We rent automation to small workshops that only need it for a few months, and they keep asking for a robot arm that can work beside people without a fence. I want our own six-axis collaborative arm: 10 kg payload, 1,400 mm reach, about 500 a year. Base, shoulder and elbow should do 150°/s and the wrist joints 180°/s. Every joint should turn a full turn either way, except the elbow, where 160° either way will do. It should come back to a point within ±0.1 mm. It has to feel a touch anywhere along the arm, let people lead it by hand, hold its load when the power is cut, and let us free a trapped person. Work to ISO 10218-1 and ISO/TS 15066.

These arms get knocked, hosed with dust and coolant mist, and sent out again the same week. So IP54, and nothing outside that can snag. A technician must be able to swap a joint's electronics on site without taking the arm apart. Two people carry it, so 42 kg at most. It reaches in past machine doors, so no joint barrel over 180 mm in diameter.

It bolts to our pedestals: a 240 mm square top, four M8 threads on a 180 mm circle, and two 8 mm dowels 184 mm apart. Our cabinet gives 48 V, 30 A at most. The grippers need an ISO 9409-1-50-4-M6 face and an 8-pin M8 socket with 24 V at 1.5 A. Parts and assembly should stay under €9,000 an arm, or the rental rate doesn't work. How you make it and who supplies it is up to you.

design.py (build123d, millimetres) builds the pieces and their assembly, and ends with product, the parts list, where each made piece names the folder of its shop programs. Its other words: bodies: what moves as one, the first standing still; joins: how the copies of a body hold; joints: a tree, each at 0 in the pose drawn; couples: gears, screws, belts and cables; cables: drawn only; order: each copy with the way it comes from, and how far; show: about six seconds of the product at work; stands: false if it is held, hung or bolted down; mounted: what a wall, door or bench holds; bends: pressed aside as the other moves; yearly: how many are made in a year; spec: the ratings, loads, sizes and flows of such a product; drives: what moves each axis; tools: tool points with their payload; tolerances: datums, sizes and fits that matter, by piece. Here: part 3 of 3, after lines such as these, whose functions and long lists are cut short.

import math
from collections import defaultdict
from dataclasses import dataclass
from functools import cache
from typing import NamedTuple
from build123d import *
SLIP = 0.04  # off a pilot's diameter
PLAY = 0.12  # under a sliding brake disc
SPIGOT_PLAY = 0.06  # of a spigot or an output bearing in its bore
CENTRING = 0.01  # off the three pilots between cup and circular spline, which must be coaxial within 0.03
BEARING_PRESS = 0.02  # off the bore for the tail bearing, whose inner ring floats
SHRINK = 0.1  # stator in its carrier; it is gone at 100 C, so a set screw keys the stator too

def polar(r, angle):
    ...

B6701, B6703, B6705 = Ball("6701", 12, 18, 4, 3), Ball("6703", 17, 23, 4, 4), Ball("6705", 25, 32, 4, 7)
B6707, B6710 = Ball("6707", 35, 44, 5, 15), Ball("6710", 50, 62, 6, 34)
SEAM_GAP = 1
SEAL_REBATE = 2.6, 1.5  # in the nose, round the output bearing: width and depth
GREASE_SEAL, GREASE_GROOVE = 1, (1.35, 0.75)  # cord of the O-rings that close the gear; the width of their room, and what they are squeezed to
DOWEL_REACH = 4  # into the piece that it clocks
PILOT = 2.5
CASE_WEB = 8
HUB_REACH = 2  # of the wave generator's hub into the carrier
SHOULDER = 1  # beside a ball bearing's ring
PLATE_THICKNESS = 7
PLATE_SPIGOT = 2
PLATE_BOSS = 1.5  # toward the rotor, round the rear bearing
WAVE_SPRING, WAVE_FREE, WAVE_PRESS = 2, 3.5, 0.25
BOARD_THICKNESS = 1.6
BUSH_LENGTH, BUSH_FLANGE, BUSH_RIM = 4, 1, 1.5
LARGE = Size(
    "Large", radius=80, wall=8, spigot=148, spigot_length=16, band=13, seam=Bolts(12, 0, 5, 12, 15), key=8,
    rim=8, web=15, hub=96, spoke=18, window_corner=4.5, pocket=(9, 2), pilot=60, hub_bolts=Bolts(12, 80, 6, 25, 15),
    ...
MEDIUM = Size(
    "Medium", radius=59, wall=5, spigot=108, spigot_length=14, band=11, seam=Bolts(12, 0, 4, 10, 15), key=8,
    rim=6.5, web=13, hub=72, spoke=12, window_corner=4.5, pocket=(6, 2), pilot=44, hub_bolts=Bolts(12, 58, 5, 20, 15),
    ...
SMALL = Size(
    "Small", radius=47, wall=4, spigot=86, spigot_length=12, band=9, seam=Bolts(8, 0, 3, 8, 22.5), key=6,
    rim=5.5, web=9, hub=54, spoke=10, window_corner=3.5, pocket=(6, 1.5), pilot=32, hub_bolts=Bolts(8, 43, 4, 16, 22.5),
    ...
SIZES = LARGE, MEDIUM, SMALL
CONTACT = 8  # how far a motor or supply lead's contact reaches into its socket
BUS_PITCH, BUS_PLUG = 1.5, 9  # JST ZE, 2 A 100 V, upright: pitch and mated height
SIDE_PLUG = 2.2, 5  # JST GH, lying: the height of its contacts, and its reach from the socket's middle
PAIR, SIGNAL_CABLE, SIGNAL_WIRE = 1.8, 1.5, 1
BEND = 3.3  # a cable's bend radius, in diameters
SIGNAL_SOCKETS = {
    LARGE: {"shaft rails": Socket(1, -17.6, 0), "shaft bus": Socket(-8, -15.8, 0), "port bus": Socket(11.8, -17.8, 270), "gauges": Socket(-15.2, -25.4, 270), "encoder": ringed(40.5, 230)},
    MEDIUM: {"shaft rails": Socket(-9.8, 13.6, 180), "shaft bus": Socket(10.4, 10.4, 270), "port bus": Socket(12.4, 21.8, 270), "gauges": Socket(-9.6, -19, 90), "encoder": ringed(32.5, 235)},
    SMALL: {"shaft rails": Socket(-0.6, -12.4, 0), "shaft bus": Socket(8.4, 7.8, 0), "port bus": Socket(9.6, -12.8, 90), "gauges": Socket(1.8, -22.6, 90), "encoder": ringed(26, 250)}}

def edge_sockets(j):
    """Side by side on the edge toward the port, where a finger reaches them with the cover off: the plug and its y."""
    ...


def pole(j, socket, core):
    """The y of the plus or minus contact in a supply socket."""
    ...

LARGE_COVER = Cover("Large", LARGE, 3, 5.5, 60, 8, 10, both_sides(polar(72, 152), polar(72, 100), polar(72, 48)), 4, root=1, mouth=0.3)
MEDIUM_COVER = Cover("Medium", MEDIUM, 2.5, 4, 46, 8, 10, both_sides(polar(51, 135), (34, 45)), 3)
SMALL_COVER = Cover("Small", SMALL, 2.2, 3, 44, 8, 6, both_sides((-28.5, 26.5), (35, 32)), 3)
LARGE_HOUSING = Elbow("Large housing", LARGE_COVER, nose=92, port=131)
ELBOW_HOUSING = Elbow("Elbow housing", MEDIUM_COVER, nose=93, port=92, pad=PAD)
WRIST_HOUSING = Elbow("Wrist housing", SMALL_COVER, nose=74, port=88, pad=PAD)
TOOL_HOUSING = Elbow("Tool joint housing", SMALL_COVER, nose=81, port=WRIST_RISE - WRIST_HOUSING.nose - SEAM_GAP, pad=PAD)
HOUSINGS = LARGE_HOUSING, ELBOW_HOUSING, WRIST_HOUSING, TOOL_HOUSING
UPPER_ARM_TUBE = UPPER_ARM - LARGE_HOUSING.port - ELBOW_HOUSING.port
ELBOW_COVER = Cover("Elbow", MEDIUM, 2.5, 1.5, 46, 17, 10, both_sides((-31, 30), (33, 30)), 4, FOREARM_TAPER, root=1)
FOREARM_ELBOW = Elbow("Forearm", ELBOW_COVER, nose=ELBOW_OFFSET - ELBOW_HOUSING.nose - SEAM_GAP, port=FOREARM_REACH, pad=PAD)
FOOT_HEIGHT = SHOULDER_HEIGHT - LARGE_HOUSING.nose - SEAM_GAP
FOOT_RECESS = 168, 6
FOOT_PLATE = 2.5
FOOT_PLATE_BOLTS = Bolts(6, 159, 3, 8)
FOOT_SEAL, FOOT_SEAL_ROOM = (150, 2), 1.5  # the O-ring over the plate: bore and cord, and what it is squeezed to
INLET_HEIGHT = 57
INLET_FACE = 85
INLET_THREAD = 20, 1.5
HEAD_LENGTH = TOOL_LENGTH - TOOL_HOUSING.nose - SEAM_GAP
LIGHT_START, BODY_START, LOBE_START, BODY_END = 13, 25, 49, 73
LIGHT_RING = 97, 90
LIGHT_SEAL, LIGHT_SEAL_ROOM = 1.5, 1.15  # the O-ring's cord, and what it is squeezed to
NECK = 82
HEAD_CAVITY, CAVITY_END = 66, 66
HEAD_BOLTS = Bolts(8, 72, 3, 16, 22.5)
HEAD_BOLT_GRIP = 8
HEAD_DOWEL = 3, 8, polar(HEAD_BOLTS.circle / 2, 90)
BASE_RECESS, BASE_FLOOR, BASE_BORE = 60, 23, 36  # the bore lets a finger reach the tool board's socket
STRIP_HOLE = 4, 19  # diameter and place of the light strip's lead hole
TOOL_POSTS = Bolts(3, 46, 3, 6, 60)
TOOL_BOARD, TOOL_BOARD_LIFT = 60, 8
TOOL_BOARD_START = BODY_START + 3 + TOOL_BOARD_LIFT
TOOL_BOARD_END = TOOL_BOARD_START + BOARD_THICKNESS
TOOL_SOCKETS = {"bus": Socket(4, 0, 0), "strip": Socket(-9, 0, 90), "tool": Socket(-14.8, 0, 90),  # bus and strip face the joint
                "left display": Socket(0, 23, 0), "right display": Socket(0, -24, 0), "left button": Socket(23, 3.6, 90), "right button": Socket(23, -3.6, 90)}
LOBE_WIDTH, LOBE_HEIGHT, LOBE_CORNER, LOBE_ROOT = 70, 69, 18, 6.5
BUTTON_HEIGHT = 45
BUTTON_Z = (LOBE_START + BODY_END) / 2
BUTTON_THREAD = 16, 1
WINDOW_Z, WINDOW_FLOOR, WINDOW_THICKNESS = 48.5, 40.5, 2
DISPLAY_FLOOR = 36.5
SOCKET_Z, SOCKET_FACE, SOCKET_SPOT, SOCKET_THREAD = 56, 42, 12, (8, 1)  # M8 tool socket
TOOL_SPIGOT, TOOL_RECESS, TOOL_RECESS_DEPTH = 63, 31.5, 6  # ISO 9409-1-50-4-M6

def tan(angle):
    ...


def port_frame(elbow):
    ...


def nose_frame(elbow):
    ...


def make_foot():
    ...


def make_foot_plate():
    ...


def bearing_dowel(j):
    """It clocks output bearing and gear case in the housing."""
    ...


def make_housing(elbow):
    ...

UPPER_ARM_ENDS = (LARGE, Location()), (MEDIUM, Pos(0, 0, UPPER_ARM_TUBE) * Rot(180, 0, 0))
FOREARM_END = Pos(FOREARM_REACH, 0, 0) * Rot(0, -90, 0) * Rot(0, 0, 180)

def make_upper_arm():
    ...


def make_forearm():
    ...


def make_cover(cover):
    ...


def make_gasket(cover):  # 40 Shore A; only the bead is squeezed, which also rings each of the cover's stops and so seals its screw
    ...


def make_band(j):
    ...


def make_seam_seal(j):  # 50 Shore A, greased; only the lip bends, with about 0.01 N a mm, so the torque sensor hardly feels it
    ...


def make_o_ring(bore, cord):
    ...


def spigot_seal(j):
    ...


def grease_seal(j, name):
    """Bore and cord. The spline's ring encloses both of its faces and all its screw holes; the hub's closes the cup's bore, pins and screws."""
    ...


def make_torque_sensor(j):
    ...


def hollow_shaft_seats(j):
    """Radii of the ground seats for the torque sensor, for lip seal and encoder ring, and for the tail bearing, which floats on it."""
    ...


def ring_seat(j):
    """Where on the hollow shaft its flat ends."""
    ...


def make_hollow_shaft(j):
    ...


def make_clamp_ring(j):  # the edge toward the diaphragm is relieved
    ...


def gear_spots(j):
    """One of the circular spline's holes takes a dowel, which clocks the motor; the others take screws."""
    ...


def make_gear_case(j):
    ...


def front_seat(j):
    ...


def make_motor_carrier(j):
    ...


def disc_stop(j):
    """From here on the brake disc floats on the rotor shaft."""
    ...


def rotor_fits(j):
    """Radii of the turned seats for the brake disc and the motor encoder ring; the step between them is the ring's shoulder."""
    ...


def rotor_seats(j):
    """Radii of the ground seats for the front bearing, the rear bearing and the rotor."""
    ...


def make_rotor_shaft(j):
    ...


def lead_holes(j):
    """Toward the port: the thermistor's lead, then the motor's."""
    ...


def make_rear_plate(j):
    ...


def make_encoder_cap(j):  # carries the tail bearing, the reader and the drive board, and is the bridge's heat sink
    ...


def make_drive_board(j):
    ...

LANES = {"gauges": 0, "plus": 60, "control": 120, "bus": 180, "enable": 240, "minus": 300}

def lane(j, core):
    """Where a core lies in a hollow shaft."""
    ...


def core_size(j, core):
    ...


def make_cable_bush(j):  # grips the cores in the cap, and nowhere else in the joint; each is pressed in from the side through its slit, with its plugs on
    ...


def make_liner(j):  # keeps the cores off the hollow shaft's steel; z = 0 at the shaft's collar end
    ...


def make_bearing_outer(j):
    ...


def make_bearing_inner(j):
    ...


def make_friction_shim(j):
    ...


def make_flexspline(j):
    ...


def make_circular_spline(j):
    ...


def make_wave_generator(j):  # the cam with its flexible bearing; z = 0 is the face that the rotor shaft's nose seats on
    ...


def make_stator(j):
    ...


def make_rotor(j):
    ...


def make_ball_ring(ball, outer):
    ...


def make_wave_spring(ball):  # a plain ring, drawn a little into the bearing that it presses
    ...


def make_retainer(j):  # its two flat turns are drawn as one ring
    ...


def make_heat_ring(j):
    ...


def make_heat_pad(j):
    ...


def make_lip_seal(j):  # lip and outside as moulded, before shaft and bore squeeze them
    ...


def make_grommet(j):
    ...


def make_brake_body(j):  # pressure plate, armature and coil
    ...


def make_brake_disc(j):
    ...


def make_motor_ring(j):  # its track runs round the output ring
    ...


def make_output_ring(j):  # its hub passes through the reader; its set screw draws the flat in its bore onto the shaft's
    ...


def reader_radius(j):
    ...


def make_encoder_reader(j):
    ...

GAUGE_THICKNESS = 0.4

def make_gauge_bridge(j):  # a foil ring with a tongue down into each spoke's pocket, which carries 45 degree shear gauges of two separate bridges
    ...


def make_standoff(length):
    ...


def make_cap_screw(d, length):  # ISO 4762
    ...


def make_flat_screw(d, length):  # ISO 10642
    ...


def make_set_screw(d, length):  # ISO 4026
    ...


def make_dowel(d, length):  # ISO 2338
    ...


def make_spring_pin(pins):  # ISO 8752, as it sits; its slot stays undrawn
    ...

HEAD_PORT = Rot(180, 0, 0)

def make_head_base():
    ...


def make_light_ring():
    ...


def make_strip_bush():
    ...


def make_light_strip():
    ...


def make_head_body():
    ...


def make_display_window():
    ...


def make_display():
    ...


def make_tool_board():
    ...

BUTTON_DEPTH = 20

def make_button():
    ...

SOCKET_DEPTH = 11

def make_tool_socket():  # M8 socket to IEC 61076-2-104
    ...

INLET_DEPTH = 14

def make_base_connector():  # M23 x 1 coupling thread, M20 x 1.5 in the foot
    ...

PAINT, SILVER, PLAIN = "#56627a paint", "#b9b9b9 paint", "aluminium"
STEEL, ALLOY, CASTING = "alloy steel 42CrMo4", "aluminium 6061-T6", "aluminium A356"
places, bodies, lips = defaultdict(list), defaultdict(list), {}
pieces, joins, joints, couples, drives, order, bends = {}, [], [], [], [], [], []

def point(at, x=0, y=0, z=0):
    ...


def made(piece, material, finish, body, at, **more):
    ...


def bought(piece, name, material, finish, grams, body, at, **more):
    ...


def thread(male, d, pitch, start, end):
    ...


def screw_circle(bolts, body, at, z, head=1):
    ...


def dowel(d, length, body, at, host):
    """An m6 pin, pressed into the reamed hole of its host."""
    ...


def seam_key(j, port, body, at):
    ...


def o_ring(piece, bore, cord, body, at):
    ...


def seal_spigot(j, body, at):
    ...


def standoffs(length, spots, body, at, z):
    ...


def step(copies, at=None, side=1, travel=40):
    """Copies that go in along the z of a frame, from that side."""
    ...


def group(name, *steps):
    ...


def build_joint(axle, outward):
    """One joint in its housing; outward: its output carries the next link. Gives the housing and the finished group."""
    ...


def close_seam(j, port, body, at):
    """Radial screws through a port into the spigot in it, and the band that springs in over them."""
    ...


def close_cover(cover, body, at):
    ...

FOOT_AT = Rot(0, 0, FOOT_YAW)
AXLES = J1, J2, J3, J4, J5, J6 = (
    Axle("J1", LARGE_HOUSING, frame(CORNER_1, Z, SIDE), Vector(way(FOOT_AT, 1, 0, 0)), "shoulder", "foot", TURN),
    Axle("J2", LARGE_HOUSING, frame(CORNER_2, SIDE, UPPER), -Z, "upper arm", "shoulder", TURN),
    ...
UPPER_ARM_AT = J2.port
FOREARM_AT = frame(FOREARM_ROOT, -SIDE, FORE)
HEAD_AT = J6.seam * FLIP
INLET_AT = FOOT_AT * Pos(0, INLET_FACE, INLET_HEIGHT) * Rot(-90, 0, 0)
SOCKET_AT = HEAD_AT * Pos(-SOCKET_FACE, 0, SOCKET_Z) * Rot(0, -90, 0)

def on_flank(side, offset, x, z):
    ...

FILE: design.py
def build_head():
    """Gives the head's base and the finished group."""
    body, at = "head", HEAD_AT
    base = made("Head base", ALLOY, PLAIN, body, at)
    strip = bought("Light strip", "RGB LED strip 5 V 1.5 W, 8 wide, 260 long", "silicone", "white plastic", 5, body, at * Pos(0, 0, LIGHT_START + 3))
    ring = made("Light ring", "acrylic", "#8ff5ee plastic", body, at * Pos(0, 0, LIGHT_START))
    seal = o_ring("Light seal", LIGHT_RING[1], LIGHT_SEAL, body, at * Pos(0, 0, BODY_START - LIGHT_SEAL_ROOM / 2))
    bush_at = at * Pos(0.15 - BASE_RECESS / 2, 0, STRIP_HOLE[1]) * Rot(0, 90, 0)
    bush = bought("Strip bush", f"lead bush for a {STRIP_HOLE[0]} hole", "rubber NBR", "black rubber", 0.2, body, bush_at)
    posts = standoffs(TOOL_BOARD_LIFT, TOOL_POSTS.spots, body, at, BODY_START + 3)
    board = made("Tool board", "FR4", "green", body, at * Pos(0, 0, TOOL_BOARD_START))
    shell = made("Head body", ALLOY, PLAIN, body, at)
    socket = bought("Tool socket", "M8 panel socket, 8 pins, 24 V 1.5 A", "brass C360", "nickel", 6, body, SOCKET_AT, threads=[thread(True, *SOCKET_THREAD, [0, 0, 0], [0, 0, -7])])
    pin = dowel(*HEAD_DOWEL[:2], body, at * Pos(*HEAD_DOWEL[2], BODY_START - DOWEL_REACH), shell)
    steps = [step(shell), step(pin, at, -1), step(socket, SOCKET_AT)]
    for side in (1, -1):
        flank = on_flank(side, DISPLAY_FLOOR, 0, WINDOW_Z)
        display = bought("Touch display", "OLED touch display module 1.1 inch, 3.3 V, I2C", "glass", "black plastic", 4, body, flank)
        window = made("Display window", "acrylic", "#141416 plastic", body, on_flank(side, WINDOW_FLOOR, 0, WINDOW_Z))
        button = bought("Guiding button", "sealed push button 16 mm, 24 V", "PA6", "black plastic", 7, body, on_flank(side, LOBE_WIDTH / 2, BUTTON_HEIGHT, BUTTON_Z),
                        threads=[thread(True, *BUTTON_THREAD, [0, 0, 0], [0, 0, -9])])
        steps += [step(copy, flank) for copy in (display, window, button)]
        joins.extend([[display, shell, "glue"], [window, shell, "glue"]])
    joins.extend([[bush, base, "glue"], [strip, base, "glue"], [ring, base, "glue"]])
    front = group("head front", *steps)
    return base, group("head", step(base), seam_key(SMALL, base, body, at * HEAD_PORT), step(bush, bush_at, travel=20), step(strip, at), step(ring, at), step(seal, at), step(posts, at), step(board, at),
                       step(screw_circle(TOOL_POSTS, body, at, TOOL_BOARD_END), at), step(front, at),
                       step(screw_circle(HEAD_BOLTS, body, at, BODY_START - HEAD_BOLT_GRIP, -1), at, -1))


def fits(face, *seats, places=(), at=Location()):
    """face: radius and z of the face that the piece seats on; seats: diameter, z and band of each fit, the datum first; places: radius, z and band of faces."""
    features = [{"at": point(at, -d / 2, 0, z), "size": band, "ra": 0.8} for d, z, band in seats] + [{"at": point(at, -r, 0, z), "place": band} for r, z, band in places]
    return {"general": "ISO 2768-mK", "datums": [point(at, -face[0], 0, face[1]), features[0]["at"]], "features": features}


def dowel_fits(spots, z):
    return {"features": [{"at": [round(x, 3), round(y, 3), z], "size": "H7", "position": 0.04} for x, y in spots]}


def coaxial(stated, zone):
    """All its round fits run true to the first."""
    first, *others = stated["features"]
    return {**stated, "features": [first, *({**feature, "position": zone} if "size" in feature else feature for feature in others)]}


def flats(*spots):
    return {"features": [{"at": [0, round(y, 3), round(z, 3)], "place": 0.02} for y, z in spots]}

def joint_fits(j):
    stack, front, tail = j.stack_start + j.stack / 2, j.cup_end + HUB_REACH + j.front.width, j.web_start + j.tail.width / 2
    (disc, ring), seat = rotor_fits(j), j.ring_start - j.bearing_width
    seats = zip((*rotor_seats(j), disc, ring, j.lip_seal[0] / 2), (j.cup_end + HUB_REACH + 2, j.bearing_start + 2, stack, j.plate_end + 3, j.shaft_end - 2, j.shaft_start + 2),
                ("h5", "h5", "js5", "h8", "h7", "H8"))
    shoulders = (j.front.bore + SHOULDER) / 2, front, (j.rear.bore + SHOULDER) / 2, j.bearing_start, ring + 0.25, j.motor_ring_start
    yield "rotor shaft", merged(fits((j.lip_seal[0] / 2 + 0.5, 0), *((2 * r, z - j.shaft_start, band) for r, z, band in seats),
                                     places=[(r, z - j.shaft_start, 0.05) for r, z in zip(shoulders[::2], shoulders[1::2])]),
                                flats(*((side * (j.flats - PLAY) / 2, disc_stop(j) + 3) for side in (1, -1))))
    yield "motor carrier", fits((j.gear_pitch / 2, 0), (j.gear_ring, -1, "H6"), (2 * front_seat(j), HUB_REACH + 2, "H6"), (j.stator - SHRINK, stack - j.cup_end, "JS6"),
                                places=[(front_seat(j) - SHOULDER / 2, front - j.cup_end, 0.03), (j.carrier / 2 - 1, j.plate_start + PLATE_SPIGOT - j.cup_end, 0.05),
                                        (j.gear_ring / 2 + 0.8, PILOT + GREASE_GROOVE[1] - j.gear_width, 0.03)])
    yield "rear plate", fits((j.carrier / 2 - 1, PLATE_SPIGOT), (j.stator - SHRINK - SLIP, 1.5, "h7"), (j.rear.outside, 1, "H7"), (j.cap_bore - SLIP, PLATE_THICKNESS - 1, "h7"),
                             places=[(j.rear.outside / 2 - SHOULDER / 2, j.rear.width + WAVE_SPRING - PLATE_BOSS, 0.05), (j.rear.outside / 2 + 1, PLATE_THICKNESS, 0.05)])
    yield "gear case", merged(coaxial(fits((j.spigot / 2 - 1, 0), (j.register - CENTRING, -1, "js6"), (j.gear_ring, seat + 1, "JS6"),
                                           places=[(j.spigot / 2 - 2, j.flange, 0.03), (j.gear_pitch / 2 + 2.6, seat, 0.03), (j.carrier / 2 - 1, seat + PILOT, 0.03)]), 0.03),
                              dowel_fits(bearing_dowel(j), j.flange / 2), dowel_fits(gear_spots(j)[1], seat - CASE_WEB / 2))
    yield "torque sensor", fits((j.pilot / 2 + 1.5, SEAM_GAP), (j.pilot - SLIP, SEAM_GAP + 1, "h7"), (j.tube + 1, -j.web / 2, "H6"), (j.spigot - SPIGOT_PLAY, -1, "h7"),
                                places=[(j.pilot / 2, -j.web, 0.05), (j.spigot / 2 - 1, -j.spigot_length, 0.05)])
    seats = zip(hollow_shaft_seats(j), (j.web / 2, stack, tail + SEAM_GAP + j.web), ("js5", "h6", "h5"))
    yield "hollow shaft", merged(fits((j.tube / 2 + 1, 0), *((2 * r, z, band) for r, z, band in seats)),
                                 flats((-j.ring_flat, ring_seat(j) + 3), (-(j.ring_flat + j.tube / 2) / 2, ring_seat(j))))
    yield "encoder cap", fits((j.cap / 2 - 1, j.cap_start), (j.cap_bore, j.cap_start + 1, "H7"), (j.tail.outside - BEARING_PRESS, tail, "H6"),
                              places=[(j.cap_bore / 2 - 0.5, j.reader_end, 0.05)])


def seam_fit(j, frame, band="H7"):
    """A port's bore and its floor, or a spigot; and the end face or flange that it seats on."""
    floor = [(j.spigot / 2 - 1, -j.spigot_length, 0.05)] * (band == "H7")
    return fits((j.radius - 1, 0), (j.spigot - SPIGOT_PLAY * (band == "h7"), -j.seam_depth, band), places=floor, at=frame)


def merged(first, *others):
    return {**first, "features": [feature for stated in (first, *others) for feature in stated["features"]]}


tolerances = {f"{j.name} {name}": stated for j in SIZES for name, stated in joint_fits(j)}
for elbow in HOUSINGS:
    j = elbow.size
    seat = fits((j.spigot / 2 - 1, -j.seat_depth), (j.spigot + SPIGOT_PLAY, -j.bearing_width / 2, "H7"),
                places=[(j.spigot / 2 + 1.5, -SEAL_REBATE[1], 0.05), (j.radius - 0.7, 0, 0.1)], at=nose_frame(elbow))
    tolerances[elbow.name] = merged(seat, seam_fit(j, port_frame(elbow)))
tolerances["Foot"] = seam_fit(LARGE, Pos(0, 0, FOOT_HEIGHT))
tolerances["Upper arm"] = merged(*(seam_fit(j, end, "h7") for j, end in UPPER_ARM_ENDS))
tolerances["Forearm"] = merged(seam_fit(MEDIUM, nose_frame(FOREARM_ELBOW)), seam_fit(SMALL, FOREARM_END, "h7"))
tolerances["Head base"] = merged(seam_fit(SMALL, HEAD_PORT), fits((NECK / 2 - 1, BODY_START), (HEAD_CAVITY - SLIP, BODY_START + 1.5, "h7")))
tolerances["Head body"] = fits((TOOL_RECESS / 2 + 2, HEAD_LENGTH), (TOOL_RECESS, HEAD_LENGTH - 3, "H7"), (TOOL_SPIGOT, HEAD_LENGTH - 3, "h8"),  # ISO 9409-1-50-4-M6
                               (HEAD_CAVITY, BODY_START + 1.5, "H7"))


def build_arm():
    foot = made("Foot", CASTING, PAINT, "foot", FOOT_AT)
    (h1, g1), (h2, g2), (h3, g3), (h4, g4), (h5, g5), (h6, g6) = (build_joint(axle, k > 1) for k, axle in enumerate(AXLES))
    base, head = build_head()
    inlet = bought("Base connector", "M23 hybrid panel connector, 48 V 30 A, earth and 6 signal pins", "brass C360", "nickel", 60, "foot", INLET_AT,
                   threads=[thread(True, *INLET_THREAD, [0, 0, 0], [0, 0, -8])])
    order.extend([step(foot), seam_key(LARGE, foot, "foot", J1.seam), step(inlet, INLET_AT), step(g1, J1.seam)])
    close_seam(LARGE, foot, "foot", J1.seam)
    order.append(step(o_ring("Foot seal", *FOOT_SEAL, "foot", FOOT_AT * Pos(0, 0, FOOT_RECESS[1] + FOOT_SEAL_ROOM / 2)), FOOT_AT, -1))
    order.append(step(made("Foot plate", "aluminium 5052-H32", "aluminium", "foot", FOOT_AT * Pos(0, 0, FOOT_RECESS[1] - FOOT_PLATE)), FOOT_AT, -1))
    order.append(step(screw_circle(FOOT_PLATE_BOLTS, "foot", FOOT_AT, FOOT_RECESS[1] - FOOT_PLATE, -1), FOOT_AT, -1))
    order.append(step(g2, J2.seam))
    close_seam(LARGE, h1, "shoulder", J2.seam)
    arm = made("Upper arm", CASTING, PAINT, "upper arm", UPPER_ARM_AT)
    order.append(step(group("upper arm", step(arm), *(seal_spigot(j, "upper arm", UPPER_ARM_AT * end) for j, end in UPPER_ARM_ENDS)), UPPER_ARM_AT))
    close_seam(LARGE, h2, "upper arm", J2.port)
    order.append(step(g3, J3.port, -1))
    close_seam(MEDIUM, h3, "upper arm", J3.port)
    forearm = made("Forearm", CASTING, PAINT, "forearm", FOREARM_AT)
    order.append(step(group("forearm", step(forearm), seam_key(MEDIUM, forearm, "forearm", J3.seam), seal_spigot(SMALL, "forearm", J4.port)), J3.seam, -1))
    close_seam(MEDIUM, forearm, "forearm", J3.seam)
    for copies, port, body, at in ((g4, h4, "forearm", J4.port), (g5, h5, "wrist 1", J4.seam), (g6, h6, "wrist 2", J5.seam), (head, base, "head", J6.seam)):
        order.append(step(copies, at, -1))
        close_seam(SMALL, port, body, at)
    for axle, link in zip(AXLES, (foot, h1, forearm, h5, h6, base)):
        bends.append([lips[axle.name], link])
        close_cover(axle.elbow.cover, axle.fixed, axle.corner)
    close_cover(ELBOW_COVER, "forearm", FOREARM_AT)


build_arm()


# ================================================================ wiring
def cable(d, colour, *corners):
    """A cable along straight runs; each corner is a body and a point, and is rounded to the bend radius."""
    through, points = [], [Vector(p) for _, p in corners]
    for k, ((body, _), p) in enumerate(zip(corners, points)):
        before, after = ((points[n + 1] - points[n]).normalized() for n in (max(k - 1, 0), min(k, len(points) - 2)))
        half, marks = before.get_angle(after) / 2, [(p, before)]
        if 0.1 < half < 15:
            marks = [(p - before * d, before), (p + after * d, after)]
        elif half >= 15:
            reach, cut = BEND * d * tan(half), BEND * d * (1 / math.cos(math.radians(half)) - 1)
            marks = [(p - before * reach, before), (p + (after - before).normalized() * cut, (before + after).normalized()), (p + after * reach, after)]
        through += [[body, [round(v, 2) for v in at], [round(v, 4) for v in heading]] for at, heading in marks]
    return {"d": d, "finish": f"{colour} rubber", "through": through}


def run(body, at, *points):
    return [(body, point(at, *p)) for p in points]


COLOURS = {"plus": "red", "minus": "black", "bus": "violet", "control": "orange", "enable": "pink", "gauges": "grey"}
BUS_PINS = {"control": (0,), "minus": (1,), "enable": (2,), "bus": (3, 4)}  # the ground pin lies between the two rails, and takes the enable core's screen
INLET_PINS = {"control": (3.5, 3), "bus": (0, 4.5), "enable": (-3.5, 3), "plus": (-3, -2), "minus": (3, -2)}
SLACK_TURN, SLACK_LEAD = {LARGE: 38, MEDIUM: 26, SMALL: 18}, 60  # its radius, and the angle from the lane to its start
SERVICE_LOOP = 20, 16, 18.3  # in the head's recess, lets the head come off far enough to pull its plug: length, half width and height
# The leads from the head's body lie in loops over the tool board, and let the body be held 55 mm off while they are plugged; the left side's corners
DISPLAY_LOOP = (0, 29, WINDOW_Z), (17, 19, 50), (17, 5, 51), (3, 5, 51)
BUTTON_LOOP = (29, 3.6, BUTTON_Z), (20, 22, BUTTON_Z), (-4, 22, BUTTON_Z), (-4, 8, BUTTON_Z)
TOOL_LOOP = (-25, 0, SOCKET_Z), (-13, -17, SOCKET_Z), (14, -17, SOCKET_Z), (14, 10, SOCKET_Z)


def bus_pin(socket, core, count=5):
    pins = [socket.pins(count, BUS_PITCH)[k] for k in BUS_PINS[core]]
    return tuple(sum(values) / len(pins) for values in zip(*pins))


def from_upright(j, pin, d, toward):
    """Out of an upright plug, and over the capacitors to another place."""
    arch, span = j.board_end + BUS_PLUG + BEND * d, max((2 * BEND + 1) * d / math.dist(pin, toward), 1)
    return [(*pin, j.board_end), (*(end + span * (start - end) for start, end in zip(pin, toward)), arch), (*toward, arch)]


def over_board(j, core, d, upright):
    """From its socket to the bush in the cap."""
    inside, sockets = lane(j, core), SIGNAL_SOCKETS[j]
    if core in ("gauges", "bus"):
        return from_upright(j, sockets["shaft bus" if core == "bus" else core][:2], d, inside)
    if upright:
        return from_upright(j, bus_pin(sockets["shaft rails"], core, 3), d, inside)
    plug, y = edge_sockets(j)["shaft power"][0], pole(j, "shaft power", core)
    turn, low = j.board_edge + plug.reach + BEND * d, j.board_end + plug.heights[0]
    high = low + max(math.sqrt(max((2 * BEND * d + 0.5) ** 2 - (y - inside[1]) ** 2, 0)), 15)
    return [(j.board_edge - CONTACT, y, low), (turn, y, low), (turn, inside[1], high), (*inside, high)]


def through_shaft(axle, core, upright=False):
    """Beyond the bush in the cap the cores lie loose in the liner, so that the joint's twist spreads over their whole way to the next board."""
    j = axle.size
    return (run(axle.fixed, axle.inner, *over_board(j, core, core_size(j, core), upright or core not in ("plus", "minus")), (*lane(j, core), j.bush_start - BUSH_LENGTH))
            + in_line(axle, core, 0))


def toward_port(axle, core, d):
    """From its socket out into the port."""
    j, plug = axle.size, edge_sockets(axle.size)["port power"][0]
    brow = j.board_edge + plug.reach
    if core not in ("plus", "minus"):
        pin = bus_pin(SIGNAL_SOCKETS[j]["port bus"], core)
        return run(axle.fixed, axle.inner, *from_upright(j, pin, d, (brow, pin[1])))
    return run(axle.fixed, axle.inner, *((x, pole(j, "port power", core), j.board_end + plug.heights[0]) for x in (j.board_edge - CONTACT, brow + 2)))


def in_line(axle, core, out):
    """A core's lane, so far beyond the torque sensor."""
    return run(axle.output, axle.inner, (*lane(axle.size, core), -SEAM_GAP - axle.size.web - out))


def slack_turn(axle, core, *goals):
    """Beyond the torque sensor each core lies most of a turn round the axis, in a plane of its own, and leaves toward its goal; it winds up and opens as the joint turns."""
    j, radius = axle.size, SLACK_TURN[axle.size]
    out = j.hub_bolts.d + 3.5 + (j.wire + 0.3) * ["gauges", *INLET_PINS].index(core)
    ways = []
    for goal in goals:
        x, y, _ = point(axle.inner.inverse(), *goal)
        angle, far = math.degrees(math.atan2(y, x)), min(max(math.hypot(x, y), radius + 8), j.spigot / 2 - 6)
        ways += [((hand * (angle - LANES[core]) - SLACK_LEAD - math.degrees(math.acos(radius / far))) % 360, hand, polar(far, angle), goal) for hand in (1, -1)]
    sweep, hand, end, goal = max(choice for choice in ways if choice[0] < 330)
    count = math.ceil(sweep / 50)
    corners = [lane(j, core), *(polar(radius, LANES[core] + hand * (SLACK_LEAD + sweep * k / count)) for k in range(count + 1)), end]
    return run(axle.output, axle.inner, *((*corner, -SEAM_GAP - j.web - out) for corner in corners)) + [(axle.output, goal)]


def across_joint(axle, core, onward):
    """From the board through the hollow shaft, and on along a way in the next link."""
    return *through_shaft(axle, core), *slack_turn(axle, core, onward[0][1]), *onward[1:]


def harness(core):
    """One core's lengths from the base connector to J6."""
    (heavy, middle, light), colour, (across, up) = (core_size(j, core) for j in SIZES), COLOURS[core], INLET_PINS[core]
    inlet = run("foot", FOOT_AT, *((across, INLET_FACE - INLET_DEPTH - reach, INLET_HEIGHT + up) for reach in (7, 0)))
    yield cable(heavy, colour, *through_shaft(J1, core), *slack_turn(J1, core, point(FOOT_AT, 2 * across, SLACK_TURN[LARGE] + 10, INLET_HEIGHT))[:-1], *inlet)
    yield cable(heavy, colour, *across_joint(J2, core, toward_port(J1, core, heavy)[::-1]))
    tube = run("upper arm", UPPER_ARM_AT, *((*lane(LARGE, core), z) for z in (0, UPPER_ARM_TUBE)))
    yield cable(heavy, colour, *toward_port(J2, core, heavy), *tube, *toward_port(J3, core, heavy)[::-1])
    tip = run("forearm", FOREARM_AT * FOREARM_END, (*lane(MEDIUM, core), 0))
    yield cable(middle, colour, *through_shaft(J3, core), *in_line(J3, core, FOREARM_ELBOW.nose - MEDIUM.web + up), *tip, *toward_port(J4, core, middle)[::-1])
    for before, after in ((J4, J5), (J5, J6)):
        yield cable(light, colour, *across_joint(before, core, toward_port(after, core, light)[::-1]))


def joint_leads(axle):
    j, body, at = axle.size, axle.fixed, axle.inner
    (motor, motor_y), (brake, brake_y), (sensing, *holes) = edge_sockets(j)["motor"], edge_sockets(j)["brake"], lead_holes(j)

    def from_edge(plug, y, height, d, down_to):
        turn = j.board_edge + plug.reach + BEND * d
        return [(j.board_edge - CONTACT * (plug is motor), y, j.board_end + height), (turn, y, j.board_end + height), (turn, y, down_to)]

    def to_winding(d, colour, plug, y, height, hole):
        over = j.cap_start + 1 + BEND * d
        return cable(d, colour, *run(body, at, *from_edge(plug, y, height, d, over + 2 * BEND * d * 0.6), (*hole, over), (*hole, j.plate_start - 1)))

    for k, (phase, colour) in enumerate(((-1, "yellow"), (0, "blue"), (1, "brown"))):
        for row, height in enumerate(motor.heights):
            yield to_winding(j.lead, colour, motor, motor_y + phase * motor.pitch, height, holes[k * len(motor.heights) + row])
    yield to_winding(SIGNAL_CABLE, "green", brake, brake_y + brake.pitch, brake.heights[0], sensing)
    for pin in -1.5, -0.5:
        leave = from_edge(brake, brake_y + pin * brake.pitch, brake.heights[0], SIGNAL_WIRE, j.brake_end - 2)
        yield cable(SIGNAL_WIRE, "white", *run(body, at, *leave, (*polar(j.brake / 2, math.degrees(math.atan2(leave[-1][1], leave[-1][0]))), j.brake_end - 2)))

    socket, (height, reach), low = SIGNAL_SOCKETS[j]["encoder"], SIDE_PLUG, j.reader_start + BOARD_THICKNESS / 2
    seat = math.hypot(socket.x, socket.y)
    path = (reader_radius(j), low), (seat + reach + BEND * SIGNAL_CABLE, low), (seat + reach + BEND * SIGNAL_CABLE, j.board_end + height), (seat, j.board_end + height)
    yield cable(SIGNAL_CABLE, "grey", *run(body, at, *((*polar(r, socket.turn - 90), z) for r, z in path)))

    tongues = [point(axle.outer, *polar(j.hub / 2 - 0.8, 90 * k), -SEAM_GAP - j.web - GAUGE_THICKNESS) for k in range(4)]
    yield cable(SIGNAL_CABLE, "grey", *through_shaft(axle, "gauges"), *slack_turn(axle, "gauges", *tongues))


def head_leads():
    def lead(d, name, *points, face=TOOL_BOARD_END):
        return cable(d, "grey", *run("head", HEAD_AT, *points, (*TOOL_SOCKETS[name][:2], points[-1][2]), (*TOOL_SOCKETS[name][:2], face)))

    length, half, height = SERVICE_LOOP
    for k, core in enumerate(("minus", "bus", "control")):
        shaft, (x, y), z = through_shaft(J6, core, upright=True), bus_pin(TOOL_SOCKETS["bus"], core), height + k * PAIR
        inside = point(HEAD_AT.inverse(), *shaft[-1][1])[:2]
        loop = [(*corner, z) for corner in (inside, (inside[0], -half), (length, -half), (length, half), (x, half), (x, y))]
        yield cable(core_size(SMALL, core), COLOURS[core], *shaft, *run("head", HEAD_AT, *loop, (x, y, TOOL_BOARD_START)))
    yield lead(SIGNAL_CABLE, "strip", (-NECK / 2, 0, STRIP_HOLE[1]), face=TOOL_BOARD_START)
    yield lead(2 * SIGNAL_CABLE, "tool", (SOCKET_DEPTH - SOCKET_FACE, 0, SOCKET_Z), *TOOL_LOOP)
    for side, name in ((1, "left"), (-1, "right")):
        display = (0, DISPLAY_FLOOR, WINDOW_Z), *DISPLAY_LOOP
        button = (BUTTON_HEIGHT, LOBE_WIDTH / 2 - BUTTON_DEPTH, BUTTON_Z), (BUTTON_HEIGHT, BUTTON_LOOP[0][1], BUTTON_Z), *BUTTON_LOOP
        for part, corners in ("display", display), ("button", button):
            yield lead(SIGNAL_CABLE, f"{name} {part}", *((x, side * y, z) for x, y, z in corners))


# Supply rails. Three come from the cabinet through the base connector and go from board to board; the black core is their common return
#   motor rail, 48 V, 8 A usual and 27 A peak, red core, J1 to J6: a 30 A breaker and two contactors in series in the cabinet, and on the arm's side of them
#     the chopper that takes the braking energy. Where the cores grow thinner a fuse on the board guards them: 15 A in J3, 8 A in the wrist joints
#   enable rail, 48 V, 1.3 A peak, pink core in a grounded screen, so that a chafe blows a fuse: the cabinet's safety relay, fused at 2 A. It alone feeds brakes and gate drivers
#   control rail, 48 V, 1.4 A peak, orange core: fused at 2 A, and on during a stop. It feeds all controllers, encoders and gauges, and the tool
#   on each drive board: 12 V 0.1 A (gate drivers) from the enable rail; from the control rail a 5 V 0.2 A converter for each of the two channels, with a 3.3 V regulator of its own
#   on the tool board, each from the control rail by a converter of its own: 5 V 0.6 A (light strip, and 3.3 V for controller and displays), and 24 V 1.5 A for the tool,
#     which folds back in a short; the controller reads its current, and switches it off and reports it after 0.2 s above 2 A. A fault in the tool leaves the head's logic running
#   earth: the connector's earth pin is bonded to its shell, which is screwed into the foot's bare thread
# Loads and inputs
#   each motor: the three-phase bridge on its joint's drive board (peak 30 A rms large, 15 A medium, 6 A small), by the yellow, blue and brown leads;
#     its winding's thermistor: an input of the same board, by the green twin lead. Another thermistor lies beside the bridge
#   each brake: a 48 V coil between two switches, by the two white leads; without current its springs apply it. The drive controller's low-side switch holds it at half voltage.
#     The monitor's high-side switch also opens by itself when the enable rail fails; the coil then empties into a 33 V clamp, and the brake bites in about 20 ms
#   channel A, the drive controller: motor encoder, and gauge bridge A by a 24 bit converter. It stops the joint by the bridge's signals and the brake's low side
#   channel B, the monitor: output encoder, and gauge bridge B by an amplifier, on its own supply and lines. It stops the joint by the gate drivers' supply and the brake's high side.
#     The two compare their readings over a serial link through a digital isolator, and each exchanges its own checked telegrams with the cabinet,
#     by a CAN transceiver that bears 70 V on the bus; the encoder's lead is the short grey one, the gauges' the long one
#   all seven boards: CAN FD from the cabinet by the violet pair, ended with 120 ohm on the tool board; each controller on it has a crystal
#   light strip, guiding buttons, tool socket and displays (each on an I2C port of its own): the tool board, by one grey lead each; the tool socket's has a JST ZE plug, 2 A a contact
#   stop button, on the cabinet's pendant: the drives brake the arm, both channels switch off, the safety relay drops the enable rail and the contactors open. Without that rail
#     no gate can be driven and all brakes fall in, whatever the motors feed back. Each board reports an enable rail that stays up
#   to free a trapped person: the cabinet's hold-to-run release key feeds the enable rail alone, and the chosen joint's board lifts its brake and damps it by its windings;
#     in a power cut a 48 V 5 Ah battery in the cabinet backs up this key, the control rail and the cabinet's controller
# Leads come finished and tested, with fine-stranded ETFE cores. One plug of each passes the liner (diagonal in bore): XT60 17.6 in 20.4, XT30 11.4 in 14.4 in the elbow, and Nano-Fit,
# JST ZE 3 and JST SH, all under 8.6, in 9 in the wrist. Plugs are not drawn
cables = [*(length for core in INLET_PINS for length in harness(core)), *(lead for axle in AXLES for lead in joint_leads(axle)), *head_leads()]


if __name__ == "__main__":
    assembly = Compound(children=[
        *[at * make_foot() for at in places["Foot"]],  # Foot
        *[at * make_housing(LARGE_HOUSING) for at in places["Large housing"]],  # Large housing
        *[at * make_housing(ELBOW_HOUSING) for at in places["Elbow housing"]],  # Elbow housing
        *[at * make_housing(WRIST_HOUSING) for at in places["Wrist housing"]],  # Wrist housing
        *[at * make_housing(TOOL_HOUSING) for at in places["Tool joint housing"]],  # Tool joint housing
        *[at * make_head_base() for at in places["Head base"]],  # Head base
        *[at * make_light_strip() for at in places["Light strip"]],  # Light strip
        *[at * make_light_ring() for at in places["Light ring"]],  # Light ring
        *[at * make_o_ring(LIGHT_RING[1], LIGHT_SEAL) for at in places["Light seal"]],  # Light seal
        *[at * make_strip_bush() for at in places["Strip bush"]],  # Strip bush
        *[at * make_tool_board() for at in places["Tool board"]],  # Tool board
        *[at * make_head_body() for at in places["Head body"]],  # Head body
        *[at * make_tool_socket() for at in places["Tool socket"]],  # Tool socket
        *[at * make_display() for at in places["Touch display"]],  # Touch display
        *[at * make_display_window() for at in places["Display window"]],  # Display window
        *[at * make_button() for at in places["Guiding button"]],  # Guiding button
        *[at * make_base_connector() for at in places["Base connector"]],  # Base connector
        *[at * make_foot_plate() for at in places["Foot plate"]],  # Foot plate
        *[at * make_o_ring(*FOOT_SEAL) for at in places["Foot seal"]],  # Foot seal
        *[at * make_upper_arm() for at in places["Upper arm"]],  # Upper arm
        *[at * make_forearm() for at in places["Forearm"]],  # Forearm
        *[at * make_gasket(LARGE_COVER) for at in places["Large cover gasket"]],  # Large cover gasket
        *[at * make_cover(LARGE_COVER) for at in places["Large cover"]],  # Large cover
        *[at * make_gasket(MEDIUM_COVER) for at in places["Medium cover gasket"]],  # Medium cover gasket
        *[at * make_cover(MEDIUM_COVER) for at in places["Medium cover"]],  # Medium cover
        *[at * make_gasket(SMALL_COVER) for at in places["Small cover gasket"]],  # Small cover gasket
        *[at * make_cover(SMALL_COVER) for at in places["Small cover"]],  # Small cover
        *[at * make_gasket(ELBOW_COVER) for at in places["Elbow cover gasket"]],  # Elbow cover gasket
        *[at * make_cover(ELBOW_COVER) for at in places["Elbow cover"]],  # Elbow cover
        *[at * make_rotor_shaft(LARGE) for at in places["Large rotor shaft"]],  # Large rotor shaft
        *[at * make_rotor(LARGE) for at in places["Large motor rotor"]],  # Large motor rotor
        *[at * make_lip_seal(LARGE) for at in places["Large lip seal"]],  # Large lip seal
        *[at * make_motor_carrier(LARGE) for at in places["Large motor carrier"]],  # Large motor carrier
        *[at * make_stator(LARGE) for at in places["Large motor stator"]],  # Large motor stator
        *[at * make_rear_plate(LARGE) for at in places["Large rear plate"]],  # Large rear plate
        *[at * make_grommet(LARGE) for at in places["Large lead grommet"]],  # Large lead grommet
        *[at * make_wave_generator(LARGE) for at in places["Large wave generator"]],  # Large wave generator
        *[at * make_circular_spline(LARGE) for at in places["Large circular spline"]],  # Large circular spline
        *[at * make_gear_case(LARGE) for at in places["Large gear case"]],  # Large gear case
        *[at * make_brake_body(LARGE) for at in places["Large brake body"]],  # Large brake body
        *[at * make_brake_disc(LARGE) for at in places["Large brake disc"]],  # Large brake disc
        *[at * make_motor_ring(LARGE) for at in places["Large motor encoder ring"]],  # Large motor encoder ring
        *[at * make_bearing_outer(LARGE) for at in places["Large output bearing outer ring"]],  # Large output bearing outer ring
        *[at * make_bearing_inner(LARGE) for at in places["Large output bearing inner ring"]],  # Large output bearing inner ring
        *[at * make_flexspline(LARGE) for at in places["Large flexspline"]],  # Large flexspline
        *[at * make_clamp_ring(LARGE) for at in places["Large clamp ring"]],  # Large clamp ring
        *[at * make_torque_sensor(LARGE) for at in places["Large torque sensor"]],  # Large torque sensor
        *[at * make_hollow_shaft(LARGE) for at in places["Large hollow shaft"]],  # Large hollow shaft
        *[at * make_gauge_bridge(LARGE) for at in places["Large strain gauge bridge"]],  # Large strain gauge bridge
        *[at * make_seam_seal(LARGE) for at in places["Large seam seal"]],  # Large seam seal
        *[at * make_output_ring(LARGE) for at in places["Large output encoder ring"]],  # Large output encoder ring
        *[at * make_encoder_reader(LARGE) for at in places["Large encoder reader"]],  # Large encoder reader
        *[at * make_drive_board(LARGE) for at in places["Large drive board"]],  # Large drive board
        *[at * make_cable_bush(LARGE) for at in places["Large cable bush"]],  # Large cable bush
        *[at * make_encoder_cap(LARGE) for at in places["Large encoder cap"]],  # Large encoder cap
        *[at * make_heat_ring(LARGE) for at in places["Large heat ring"]],  # Large heat ring
        *[at * make_heat_pad(LARGE) for at in places["Large heat pad"]],  # Large heat pad
        *[at * make_o_ring(*spigot_seal(LARGE)) for at in places["Large spigot seal"]],  # Large spigot seal
        *[at * make_band(LARGE) for at in places["Large seam band"]],  # Large seam band
        *[at * make_friction_shim(LARGE) for at in places["Large friction shim"]],  # Large friction shim
        *[at * make_liner(LARGE) for at in places["Large bore liner"]],  # Large bore liner
        *[at * make_o_ring(*grease_seal(LARGE, "spline")) for at in places["Large spline seal"]],  # Large spline seal
        *[at * make_o_ring(*grease_seal(LARGE, "case")) for at in places["Large case seal"]],  # Large case seal
        *[at * make_o_ring(*grease_seal(LARGE, "hub")) for at in places["Large hub seal"]],  # Large hub seal
        *[at * make_rotor_shaft(MEDIUM) for at in places["Medium rotor shaft"]],  # Medium rotor shaft
        *[at * make_rotor(MEDIUM) for at in places["Medium motor rotor"]],  # Medium motor rotor
        *[at * make_lip_seal(MEDIUM) for at in places["Medium lip seal"]],  # Medium lip seal
        *[at * make_motor_carrier(MEDIUM) for at in places["Medium motor carrier"]],  # Medium motor carrier
        *[at * make_stator(MEDIUM) for at in places["Medium motor stator"]],  # Medium motor stator
        *[at * make_rear_plate(MEDIUM) for at in places["Medium rear plate"]],  # Medium rear plate
        *[at * make_grommet(MEDIUM) for at in places["Medium lead grommet"]],  # Medium lead grommet
        *[at * make_wave_generator(MEDIUM) for at in places["Medium wave generator"]],  # Medium wave generator
        *[at * make_circular_spline(MEDIUM) for at in places["Medium circular spline"]],  # Medium circular spline
        *[at * make_gear_case(MEDIUM) for at in places["Medium gear case"]],  # Medium gear case
        *[at * make_brake_body(MEDIUM) for at in places["Medium brake body"]],  # Medium brake body
        *[at * make_brake_disc(MEDIUM) for at in places["Medium brake disc"]],  # Medium brake disc
        *[at * make_motor_ring(MEDIUM) for at in places["Medium motor encoder ring"]],  # Medium motor encoder ring
        *[at * make_bearing_outer(MEDIUM) for at in places["Medium output bearing outer ring"]],  # Medium output bearing outer ring
        *[at * make_bearing_inner(MEDIUM) for at in places["Medium output bearing inner ring"]],  # Medium output bearing inner ring
        *[at * make_flexspline(MEDIUM) for at in places["Medium flexspline"]],  # Medium flexspline
        *[at * make_clamp_ring(MEDIUM) for at in places["Medium clamp ring"]],  # Medium clamp ring
        *[at * make_torque_sensor(MEDIUM) for at in places["Medium torque sensor"]],  # Medium torque sensor
        *[at * make_hollow_shaft(MEDIUM) for at in places["Medium hollow shaft"]],  # Medium hollow shaft
        *[at * make_gauge_bridge(MEDIUM) for at in places["Medium strain gauge bridge"]],  # Medium strain gauge bridge
        *[at * make_seam_seal(MEDIUM) for at in places["Medium seam seal"]],  # Medium seam seal
        *[at * make_output_ring(MEDIUM) for at in places["Medium output encoder ring"]],  # Medium output encoder ring
        *[at * make_encoder_reader(MEDIUM) for at in places["Medium encoder reader"]],  # Medium encoder reader
        *[at * make_drive_board(MEDIUM) for at in places["Medium drive board"]],  # Medium drive board
        *[at * make_cable_bush(MEDIUM) for at in places["Medium cable bush"]],  # Medium cable bush
        *[at * make_encoder_cap(MEDIUM) for at in places["Medium encoder cap"]],  # Medium encoder cap
        *[at * make_heat_ring(MEDIUM) for at in places["Medium heat ring"]],  # Medium heat ring
        *[at * make_heat_pad(MEDIUM) for at in places["Medium heat pad"]],  # Medium heat pad
        *[at * make_o_ring(*spigot_seal(MEDIUM)) for at in places["Medium spigot seal"]],  # Medium spigot seal
        *[at * make_band(MEDIUM) for at in places["Medium seam band"]],  # Medium seam band
        *[at * make_friction_shim(MEDIUM) for at in places["Medium friction shim"]],  # Medium friction shim

        *[at * make_liner(MEDIUM) for at in places["Medium bore liner"]],  # Medium bore liner
        *[at * make_o_ring(*grease_seal(MEDIUM, "spline")) for at in places["Medium spline seal"]],  # Medium spline seal
        *[at * make_o_ring(*grease_seal(MEDIUM, "case")) for at in places["Medium case seal"]],  # Medium case seal
        *[at * make_o_ring(*grease_seal(MEDIUM, "hub")) for at in places["Medium hub seal"]],  # Medium hub seal
        *[at * make_rotor_shaft(SMALL) for at in places["Small rotor shaft"]],  # Small rotor shaft
        *[at * make_rotor(SMALL) for at in places["Small motor rotor"]],  # Small motor rotor
        *[at * make_lip_seal(SMALL) for at in places["Small lip seal"]],  # Small lip seal
        *[at * make_motor_carrier(SMALL) for at in places["Small motor carrier"]],  # Small motor carrier
        *[at * make_stator(SMALL) for at in places["Small motor stator"]],  # Small motor stator
        *[at * make_rear_plate(SMALL) for at in places["Small rear plate"]],  # Small rear plate
        *[at * make_grommet(SMALL) for at in places["Small lead grommet"]],  # Small lead grommet
        *[at * make_wave_generator(SMALL) for at in places["Small wave generator"]],  # Small wave generator
        *[at * make_circular_spline(SMALL) for at in places["Small circular spline"]],  # Small circular spline
        *[at * make_gear_case(SMALL) for at in places["Small gear case"]],  # Small gear case
        *[at * make_brake_body(SMALL) for at in places["Small brake body"]],  # Small brake body
        *[at * make_brake_disc(SMALL) for at in places["Small brake disc"]],  # Small brake disc
        *[at * make_motor_ring(SMALL) for at in places["Small motor encoder ring"]],  # Small motor encoder ring
        *[at * make_bearing_outer(SMALL) for at in places["Small output bearing outer ring"]],  # Small output bearing outer ring
        *[at * make_bearing_inner(SMALL) for at in places["Small output bearing inner ring"]],  # Small output bearing inner ring
        *[at * make_flexspline(SMALL) for at in places["Small flexspline"]],  # Small flexspline
        *[at * make_clamp_ring(SMALL) for at in places["Small clamp ring"]],  # Small clamp ring
        *[at * make_torque_sensor(SMALL) for at in places["Small torque sensor"]],  # Small torque sensor
        *[at * make_hollow_shaft(SMALL) for at in places["Small hollow shaft"]],  # Small hollow shaft
        *[at * make_gauge_bridge(SMALL) for at in places["Small strain gauge bridge"]],  # Small strain gauge bridge
        *[at * make_seam_seal(SMALL) for at in places["Small seam seal"]],  # Small seam seal
        *[at * make_output_ring(SMALL) for at in places["Small output encoder ring"]],  # Small output encoder ring
        *[at * make_encoder_reader(SMALL) for at in places["Small encoder reader"]],  # Small encoder reader
        *[at * make_drive_board(SMALL) for at in places["Small drive board"]],  # Small drive board
        *[at * make_cable_bush(SMALL) for at in places["Small cable bush"]],  # Small cable bush
        *[at * make_encoder_cap(SMALL) for at in places["Small encoder cap"]],  # Small encoder cap
        *[at * make_heat_ring(SMALL) for at in places["Small heat ring"]],  # Small heat ring
        *[at * make_heat_pad(SMALL) for at in places["Small heat pad"]],  # Small heat pad
        *[at * make_o_ring(*spigot_seal(SMALL)) for at in places["Small spigot seal"]],  # Small spigot seal
        *[at * make_band(SMALL) for at in places["Small seam band"]],  # Small seam band
        *[at * make_friction_shim(SMALL) for at in places["Small friction shim"]],  # Small friction shim
        *[at * make_liner(SMALL) for at in places["Small bore liner"]],  # Small bore liner
        *[at * make_o_ring(*grease_seal(SMALL, "spline")) for at in places["Small spline seal"]],  # Small spline seal
        *[at * make_o_ring(*grease_seal(SMALL, "case")) for at in places["Small case seal"]],  # Small case seal
        *[at * make_o_ring(*grease_seal(SMALL, "hub")) for at in places["Small hub seal"]],  # Small hub seal
        *[at * make_ball_ring(B6701, outer=False) for at in places["Bearing 6701 inner ring"]],  # Bearing 6701 inner ring
        *[at * make_ball_ring(B6701, outer=True) for at in places["Bearing 6701 outer ring"]],  # Bearing 6701 outer ring
        *[at * make_ball_ring(B6703, outer=False) for at in places["Bearing 6703 inner ring"]],  # Bearing 6703 inner ring
        *[at * make_ball_ring(B6703, outer=True) for at in places["Bearing 6703 outer ring"]],  # Bearing 6703 outer ring
        *[at * make_ball_ring(B6705, outer=False) for at in places["Bearing 6705 inner ring"]],  # Bearing 6705 inner ring
        *[at * make_ball_ring(B6705, outer=True) for at in places["Bearing 6705 outer ring"]],  # Bearing 6705 outer ring
        *[at * make_ball_ring(B6707, outer=False) for at in places["Bearing 6707 inner ring"]],  # Bearing 6707 inner ring
        *[at * make_ball_ring(B6707, outer=True) for at in places["Bearing 6707 outer ring"]],  # Bearing 6707 outer ring
        *[at * make_ball_ring(B6710, outer=False) for at in places["Bearing 6710 inner ring"]],  # Bearing 6710 inner ring
        *[at * make_ball_ring(B6710, outer=True) for at in places["Bearing 6710 outer ring"]],  # Bearing 6710 outer ring
        *[at * make_cap_screw(2.5, 6) for at in places["Cap screw M2.5x6, thread lock"]],  # Cap screw M2.5x6, thread lock
        *[at * make_cap_screw(2.5, 8) for at in places["Cap screw M2.5x8, thread lock"]],  # Cap screw M2.5x8, thread lock
        *[at * make_cap_screw(3, 10) for at in places["Cap screw M3x10, thread lock"]],  # Cap screw M3x10, thread lock
        *[at * make_cap_screw(3, 16) for at in places["Cap screw M3x16, thread lock"]],  # Cap screw M3x16, thread lock
        *[at * make_cap_screw(3, 20) for at in places["Cap screw M3x20, thread lock"]],  # Cap screw M3x20, thread lock
        *[at * make_cap_screw(3, 30) for at in places["Cap screw M3x30, thread lock"]],  # Cap screw M3x30, thread lock
        *[at * make_cap_screw(3, 35) for at in places["Cap screw M3x35, thread lock"]],  # Cap screw M3x35, thread lock
        *[at * make_cap_screw(3, 6) for at in places["Cap screw M3x6, thread lock"]],  # Cap screw M3x6, thread lock
        *[at * make_cap_screw(3, 8) for at in places["Cap screw M3x8, thread lock"]],  # Cap screw M3x8, thread lock
        *[at * make_cap_screw(4, 12) for at in places["Cap screw M4x12, thread lock"]],  # Cap screw M4x12, thread lock
        *[at * make_cap_screw(4, 16) for at in places["Cap screw M4x16, thread lock"]],  # Cap screw M4x16, thread lock
        *[at * make_cap_screw(4, 25) for at in places["Cap screw M4x25, thread lock"]],  # Cap screw M4x25, thread lock
        *[at * make_cap_screw(5, 20) for at in places["Cap screw M5x20, thread lock"]],  # Cap screw M5x20, thread lock
        *[at * make_cap_screw(5, 30) for at in places["Cap screw M5x30, thread lock"]],  # Cap screw M5x30, thread lock
        *[at * make_cap_screw(6, 16) for at in places["Cap screw M6x16, thread lock"]],  # Cap screw M6x16, thread lock
        *[at * make_cap_screw(6, 25) for at in places["Cap screw M6x25, thread lock"]],  # Cap screw M6x25, thread lock
        *[at * make_cap_screw(8, 20) for at in places["Cap screw M8x20, thread lock"]],  # Cap screw M8x20, thread lock
        *[at * make_cap_screw(3, 8) for at in places["Cover screw M3x8, nylon patch"]],  # Cover screw M3x8, nylon patch
        *[at * make_cap_screw(4, 10) for at in places["Cover screw M4x10, nylon patch"]],  # Cover screw M4x10, nylon patch
        *[at * make_flat_screw(3, 8) for at in places["Seam screw M3x8, thread lock"]],  # Seam screw M3x8, thread lock
        *[at * make_flat_screw(4, 10) for at in places["Seam screw M4x10, thread lock"]],  # Seam screw M4x10, thread lock
        *[at * make_flat_screw(5, 12) for at in places["Seam screw M5x12, thread lock"]],  # Seam screw M5x12, thread lock
        *[at * make_set_screw(2.5, 3) for at in places["Set screw M2.5x3, thread lock"]],  # Set screw M2.5x3, thread lock
        *[at * make_set_screw(2.5, 6) for at in places["Set screw M2.5x6, thread lock"]],  # Set screw M2.5x6, thread lock
        *[at * make_set_screw(4, 6) for at in places["Set screw M4x6, thread lock"]],  # Set screw M4x6, thread lock
        *[at * make_dowel(2.5, 8) for at in places["Dowel 2.5x8"]],  # Dowel 2.5x8
        *[at * make_dowel(3, 6) for at in places["Dowel 3x6"]],  # Dowel 3x6
        *[at * make_dowel(3, 8) for at in places["Dowel 3x8"]],  # Dowel 3x8
        *[at * make_dowel(3, 12) for at in places["Dowel 3x12"]],  # Dowel 3x12
        *[at * make_dowel(3, 14) for at in places["Dowel 3x14"]],  # Dowel 3x14
        *[at * make_dowel(3, 16) for at in places["Dowel 3x16"]],  # Dowel 3x16
        *[at * make_dowel(4, 8) for at in places["Dowel 4x8"]],  # Dowel 4x8
        *[at * make_dowel(4, 14) for at in places["Dowel 4x14"]],  # Dowel 4x14
        *[at * make_dowel(4, 18) for at in places["Dowel 4x18"]],  # Dowel 4x18
        *[at * make_dowel(4, 20) for at in places["Dowel 4x20"]],  # Dowel 4x20
        *[at * make_dowel(5, 8) for at in places["Dowel 5x8"]],  # Dowel 5x8
        *[at * make_dowel(5, 16) for at in places["Dowel 5x16"]],  # Dowel 5x16
        *[at * make_dowel(5, 20) for at in places["Dowel 5x20"]],  # Dowel 5x20
        *[at * make_dowel(5, 24) for at in places["Dowel 5x24"]],  # Dowel 5x24
        *[at * make_spring_pin(SMALL.cup_pins) for at in places["Spring pin 2x10"]],  # Spring pin 2x10
        *[at * make_spring_pin(MEDIUM.cup_pins) for at in places["Spring pin 3x14"]],  # Spring pin 3x14
        *[at * make_spring_pin(LARGE.cup_pins) for at in places["Spring pin 4x16"]],  # Spring pin 4x16
        *[at * make_retainer(SMALL) for at in places["Retaining ring 32"]],  # Retaining ring 32
        *[at * make_retainer(MEDIUM) for at in places["Retaining ring 44"]],  # Retaining ring 44
        *[at * make_retainer(LARGE) for at in places["Retaining ring 62"]],  # Retaining ring 62
        *[at * make_standoff(8) for at in places["Standoff M3x8"]],  # Standoff M3x8
        *[at * make_wave_spring(B6703) for at in places["Wave spring 23"]],  # Wave spring 23
        *[at * make_wave_spring(B6705) for at in places["Wave spring 32"]],  # Wave spring 32
        *[at * make_wave_spring(B6707) for at in places["Wave spring 44"]],  # Wave spring 44
    ])

product = {
    "name": "Six-axis collaborative robot arm",
    "yearly": 500,
    "pieces": pieces,
    "bodies": dict(bodies),
    "joins": joins,
    "joints": joints,
    "bends": bends,
    "couples": couples,
    "drives": drives,
    "tools": [{"on": "Head body-1", "at": point(HEAD_AT, z=HEAD_LENGTH), "payload_kg": 10}],
    "cables": cables,
    "order": order,
    "stands": False,
    "mounted": ["Foot-1"],
    "show": [
        {"move": {"J1": -40, "J2": 55, "J3": -60, "J4": -36.5}, "seconds": 1.5},
        {"move": {"J2": 35, "J4": -16.5, "J6": -90}, "seconds": 0.7},
        {"move": {"J1": 80, "J5": 60, "J6": 280}, "seconds": 2.2},
        {"move": {"J2": 55, "J4": -36.5, "J5": 0}, "seconds": 0.8},
        {"move": {"J1": 0, "J2": 0, "J3": 0, "J4": 0, "J6": 0}, "seconds": 1.7}],
    "tolerances": tolerances,
    "spec": {"grams": 38000, "volts": 48, "watts": 400, "ip": 54, "mates": [["Head body-1", "PCD 50"], ["Foot-1", "PCD 180"]]},
}
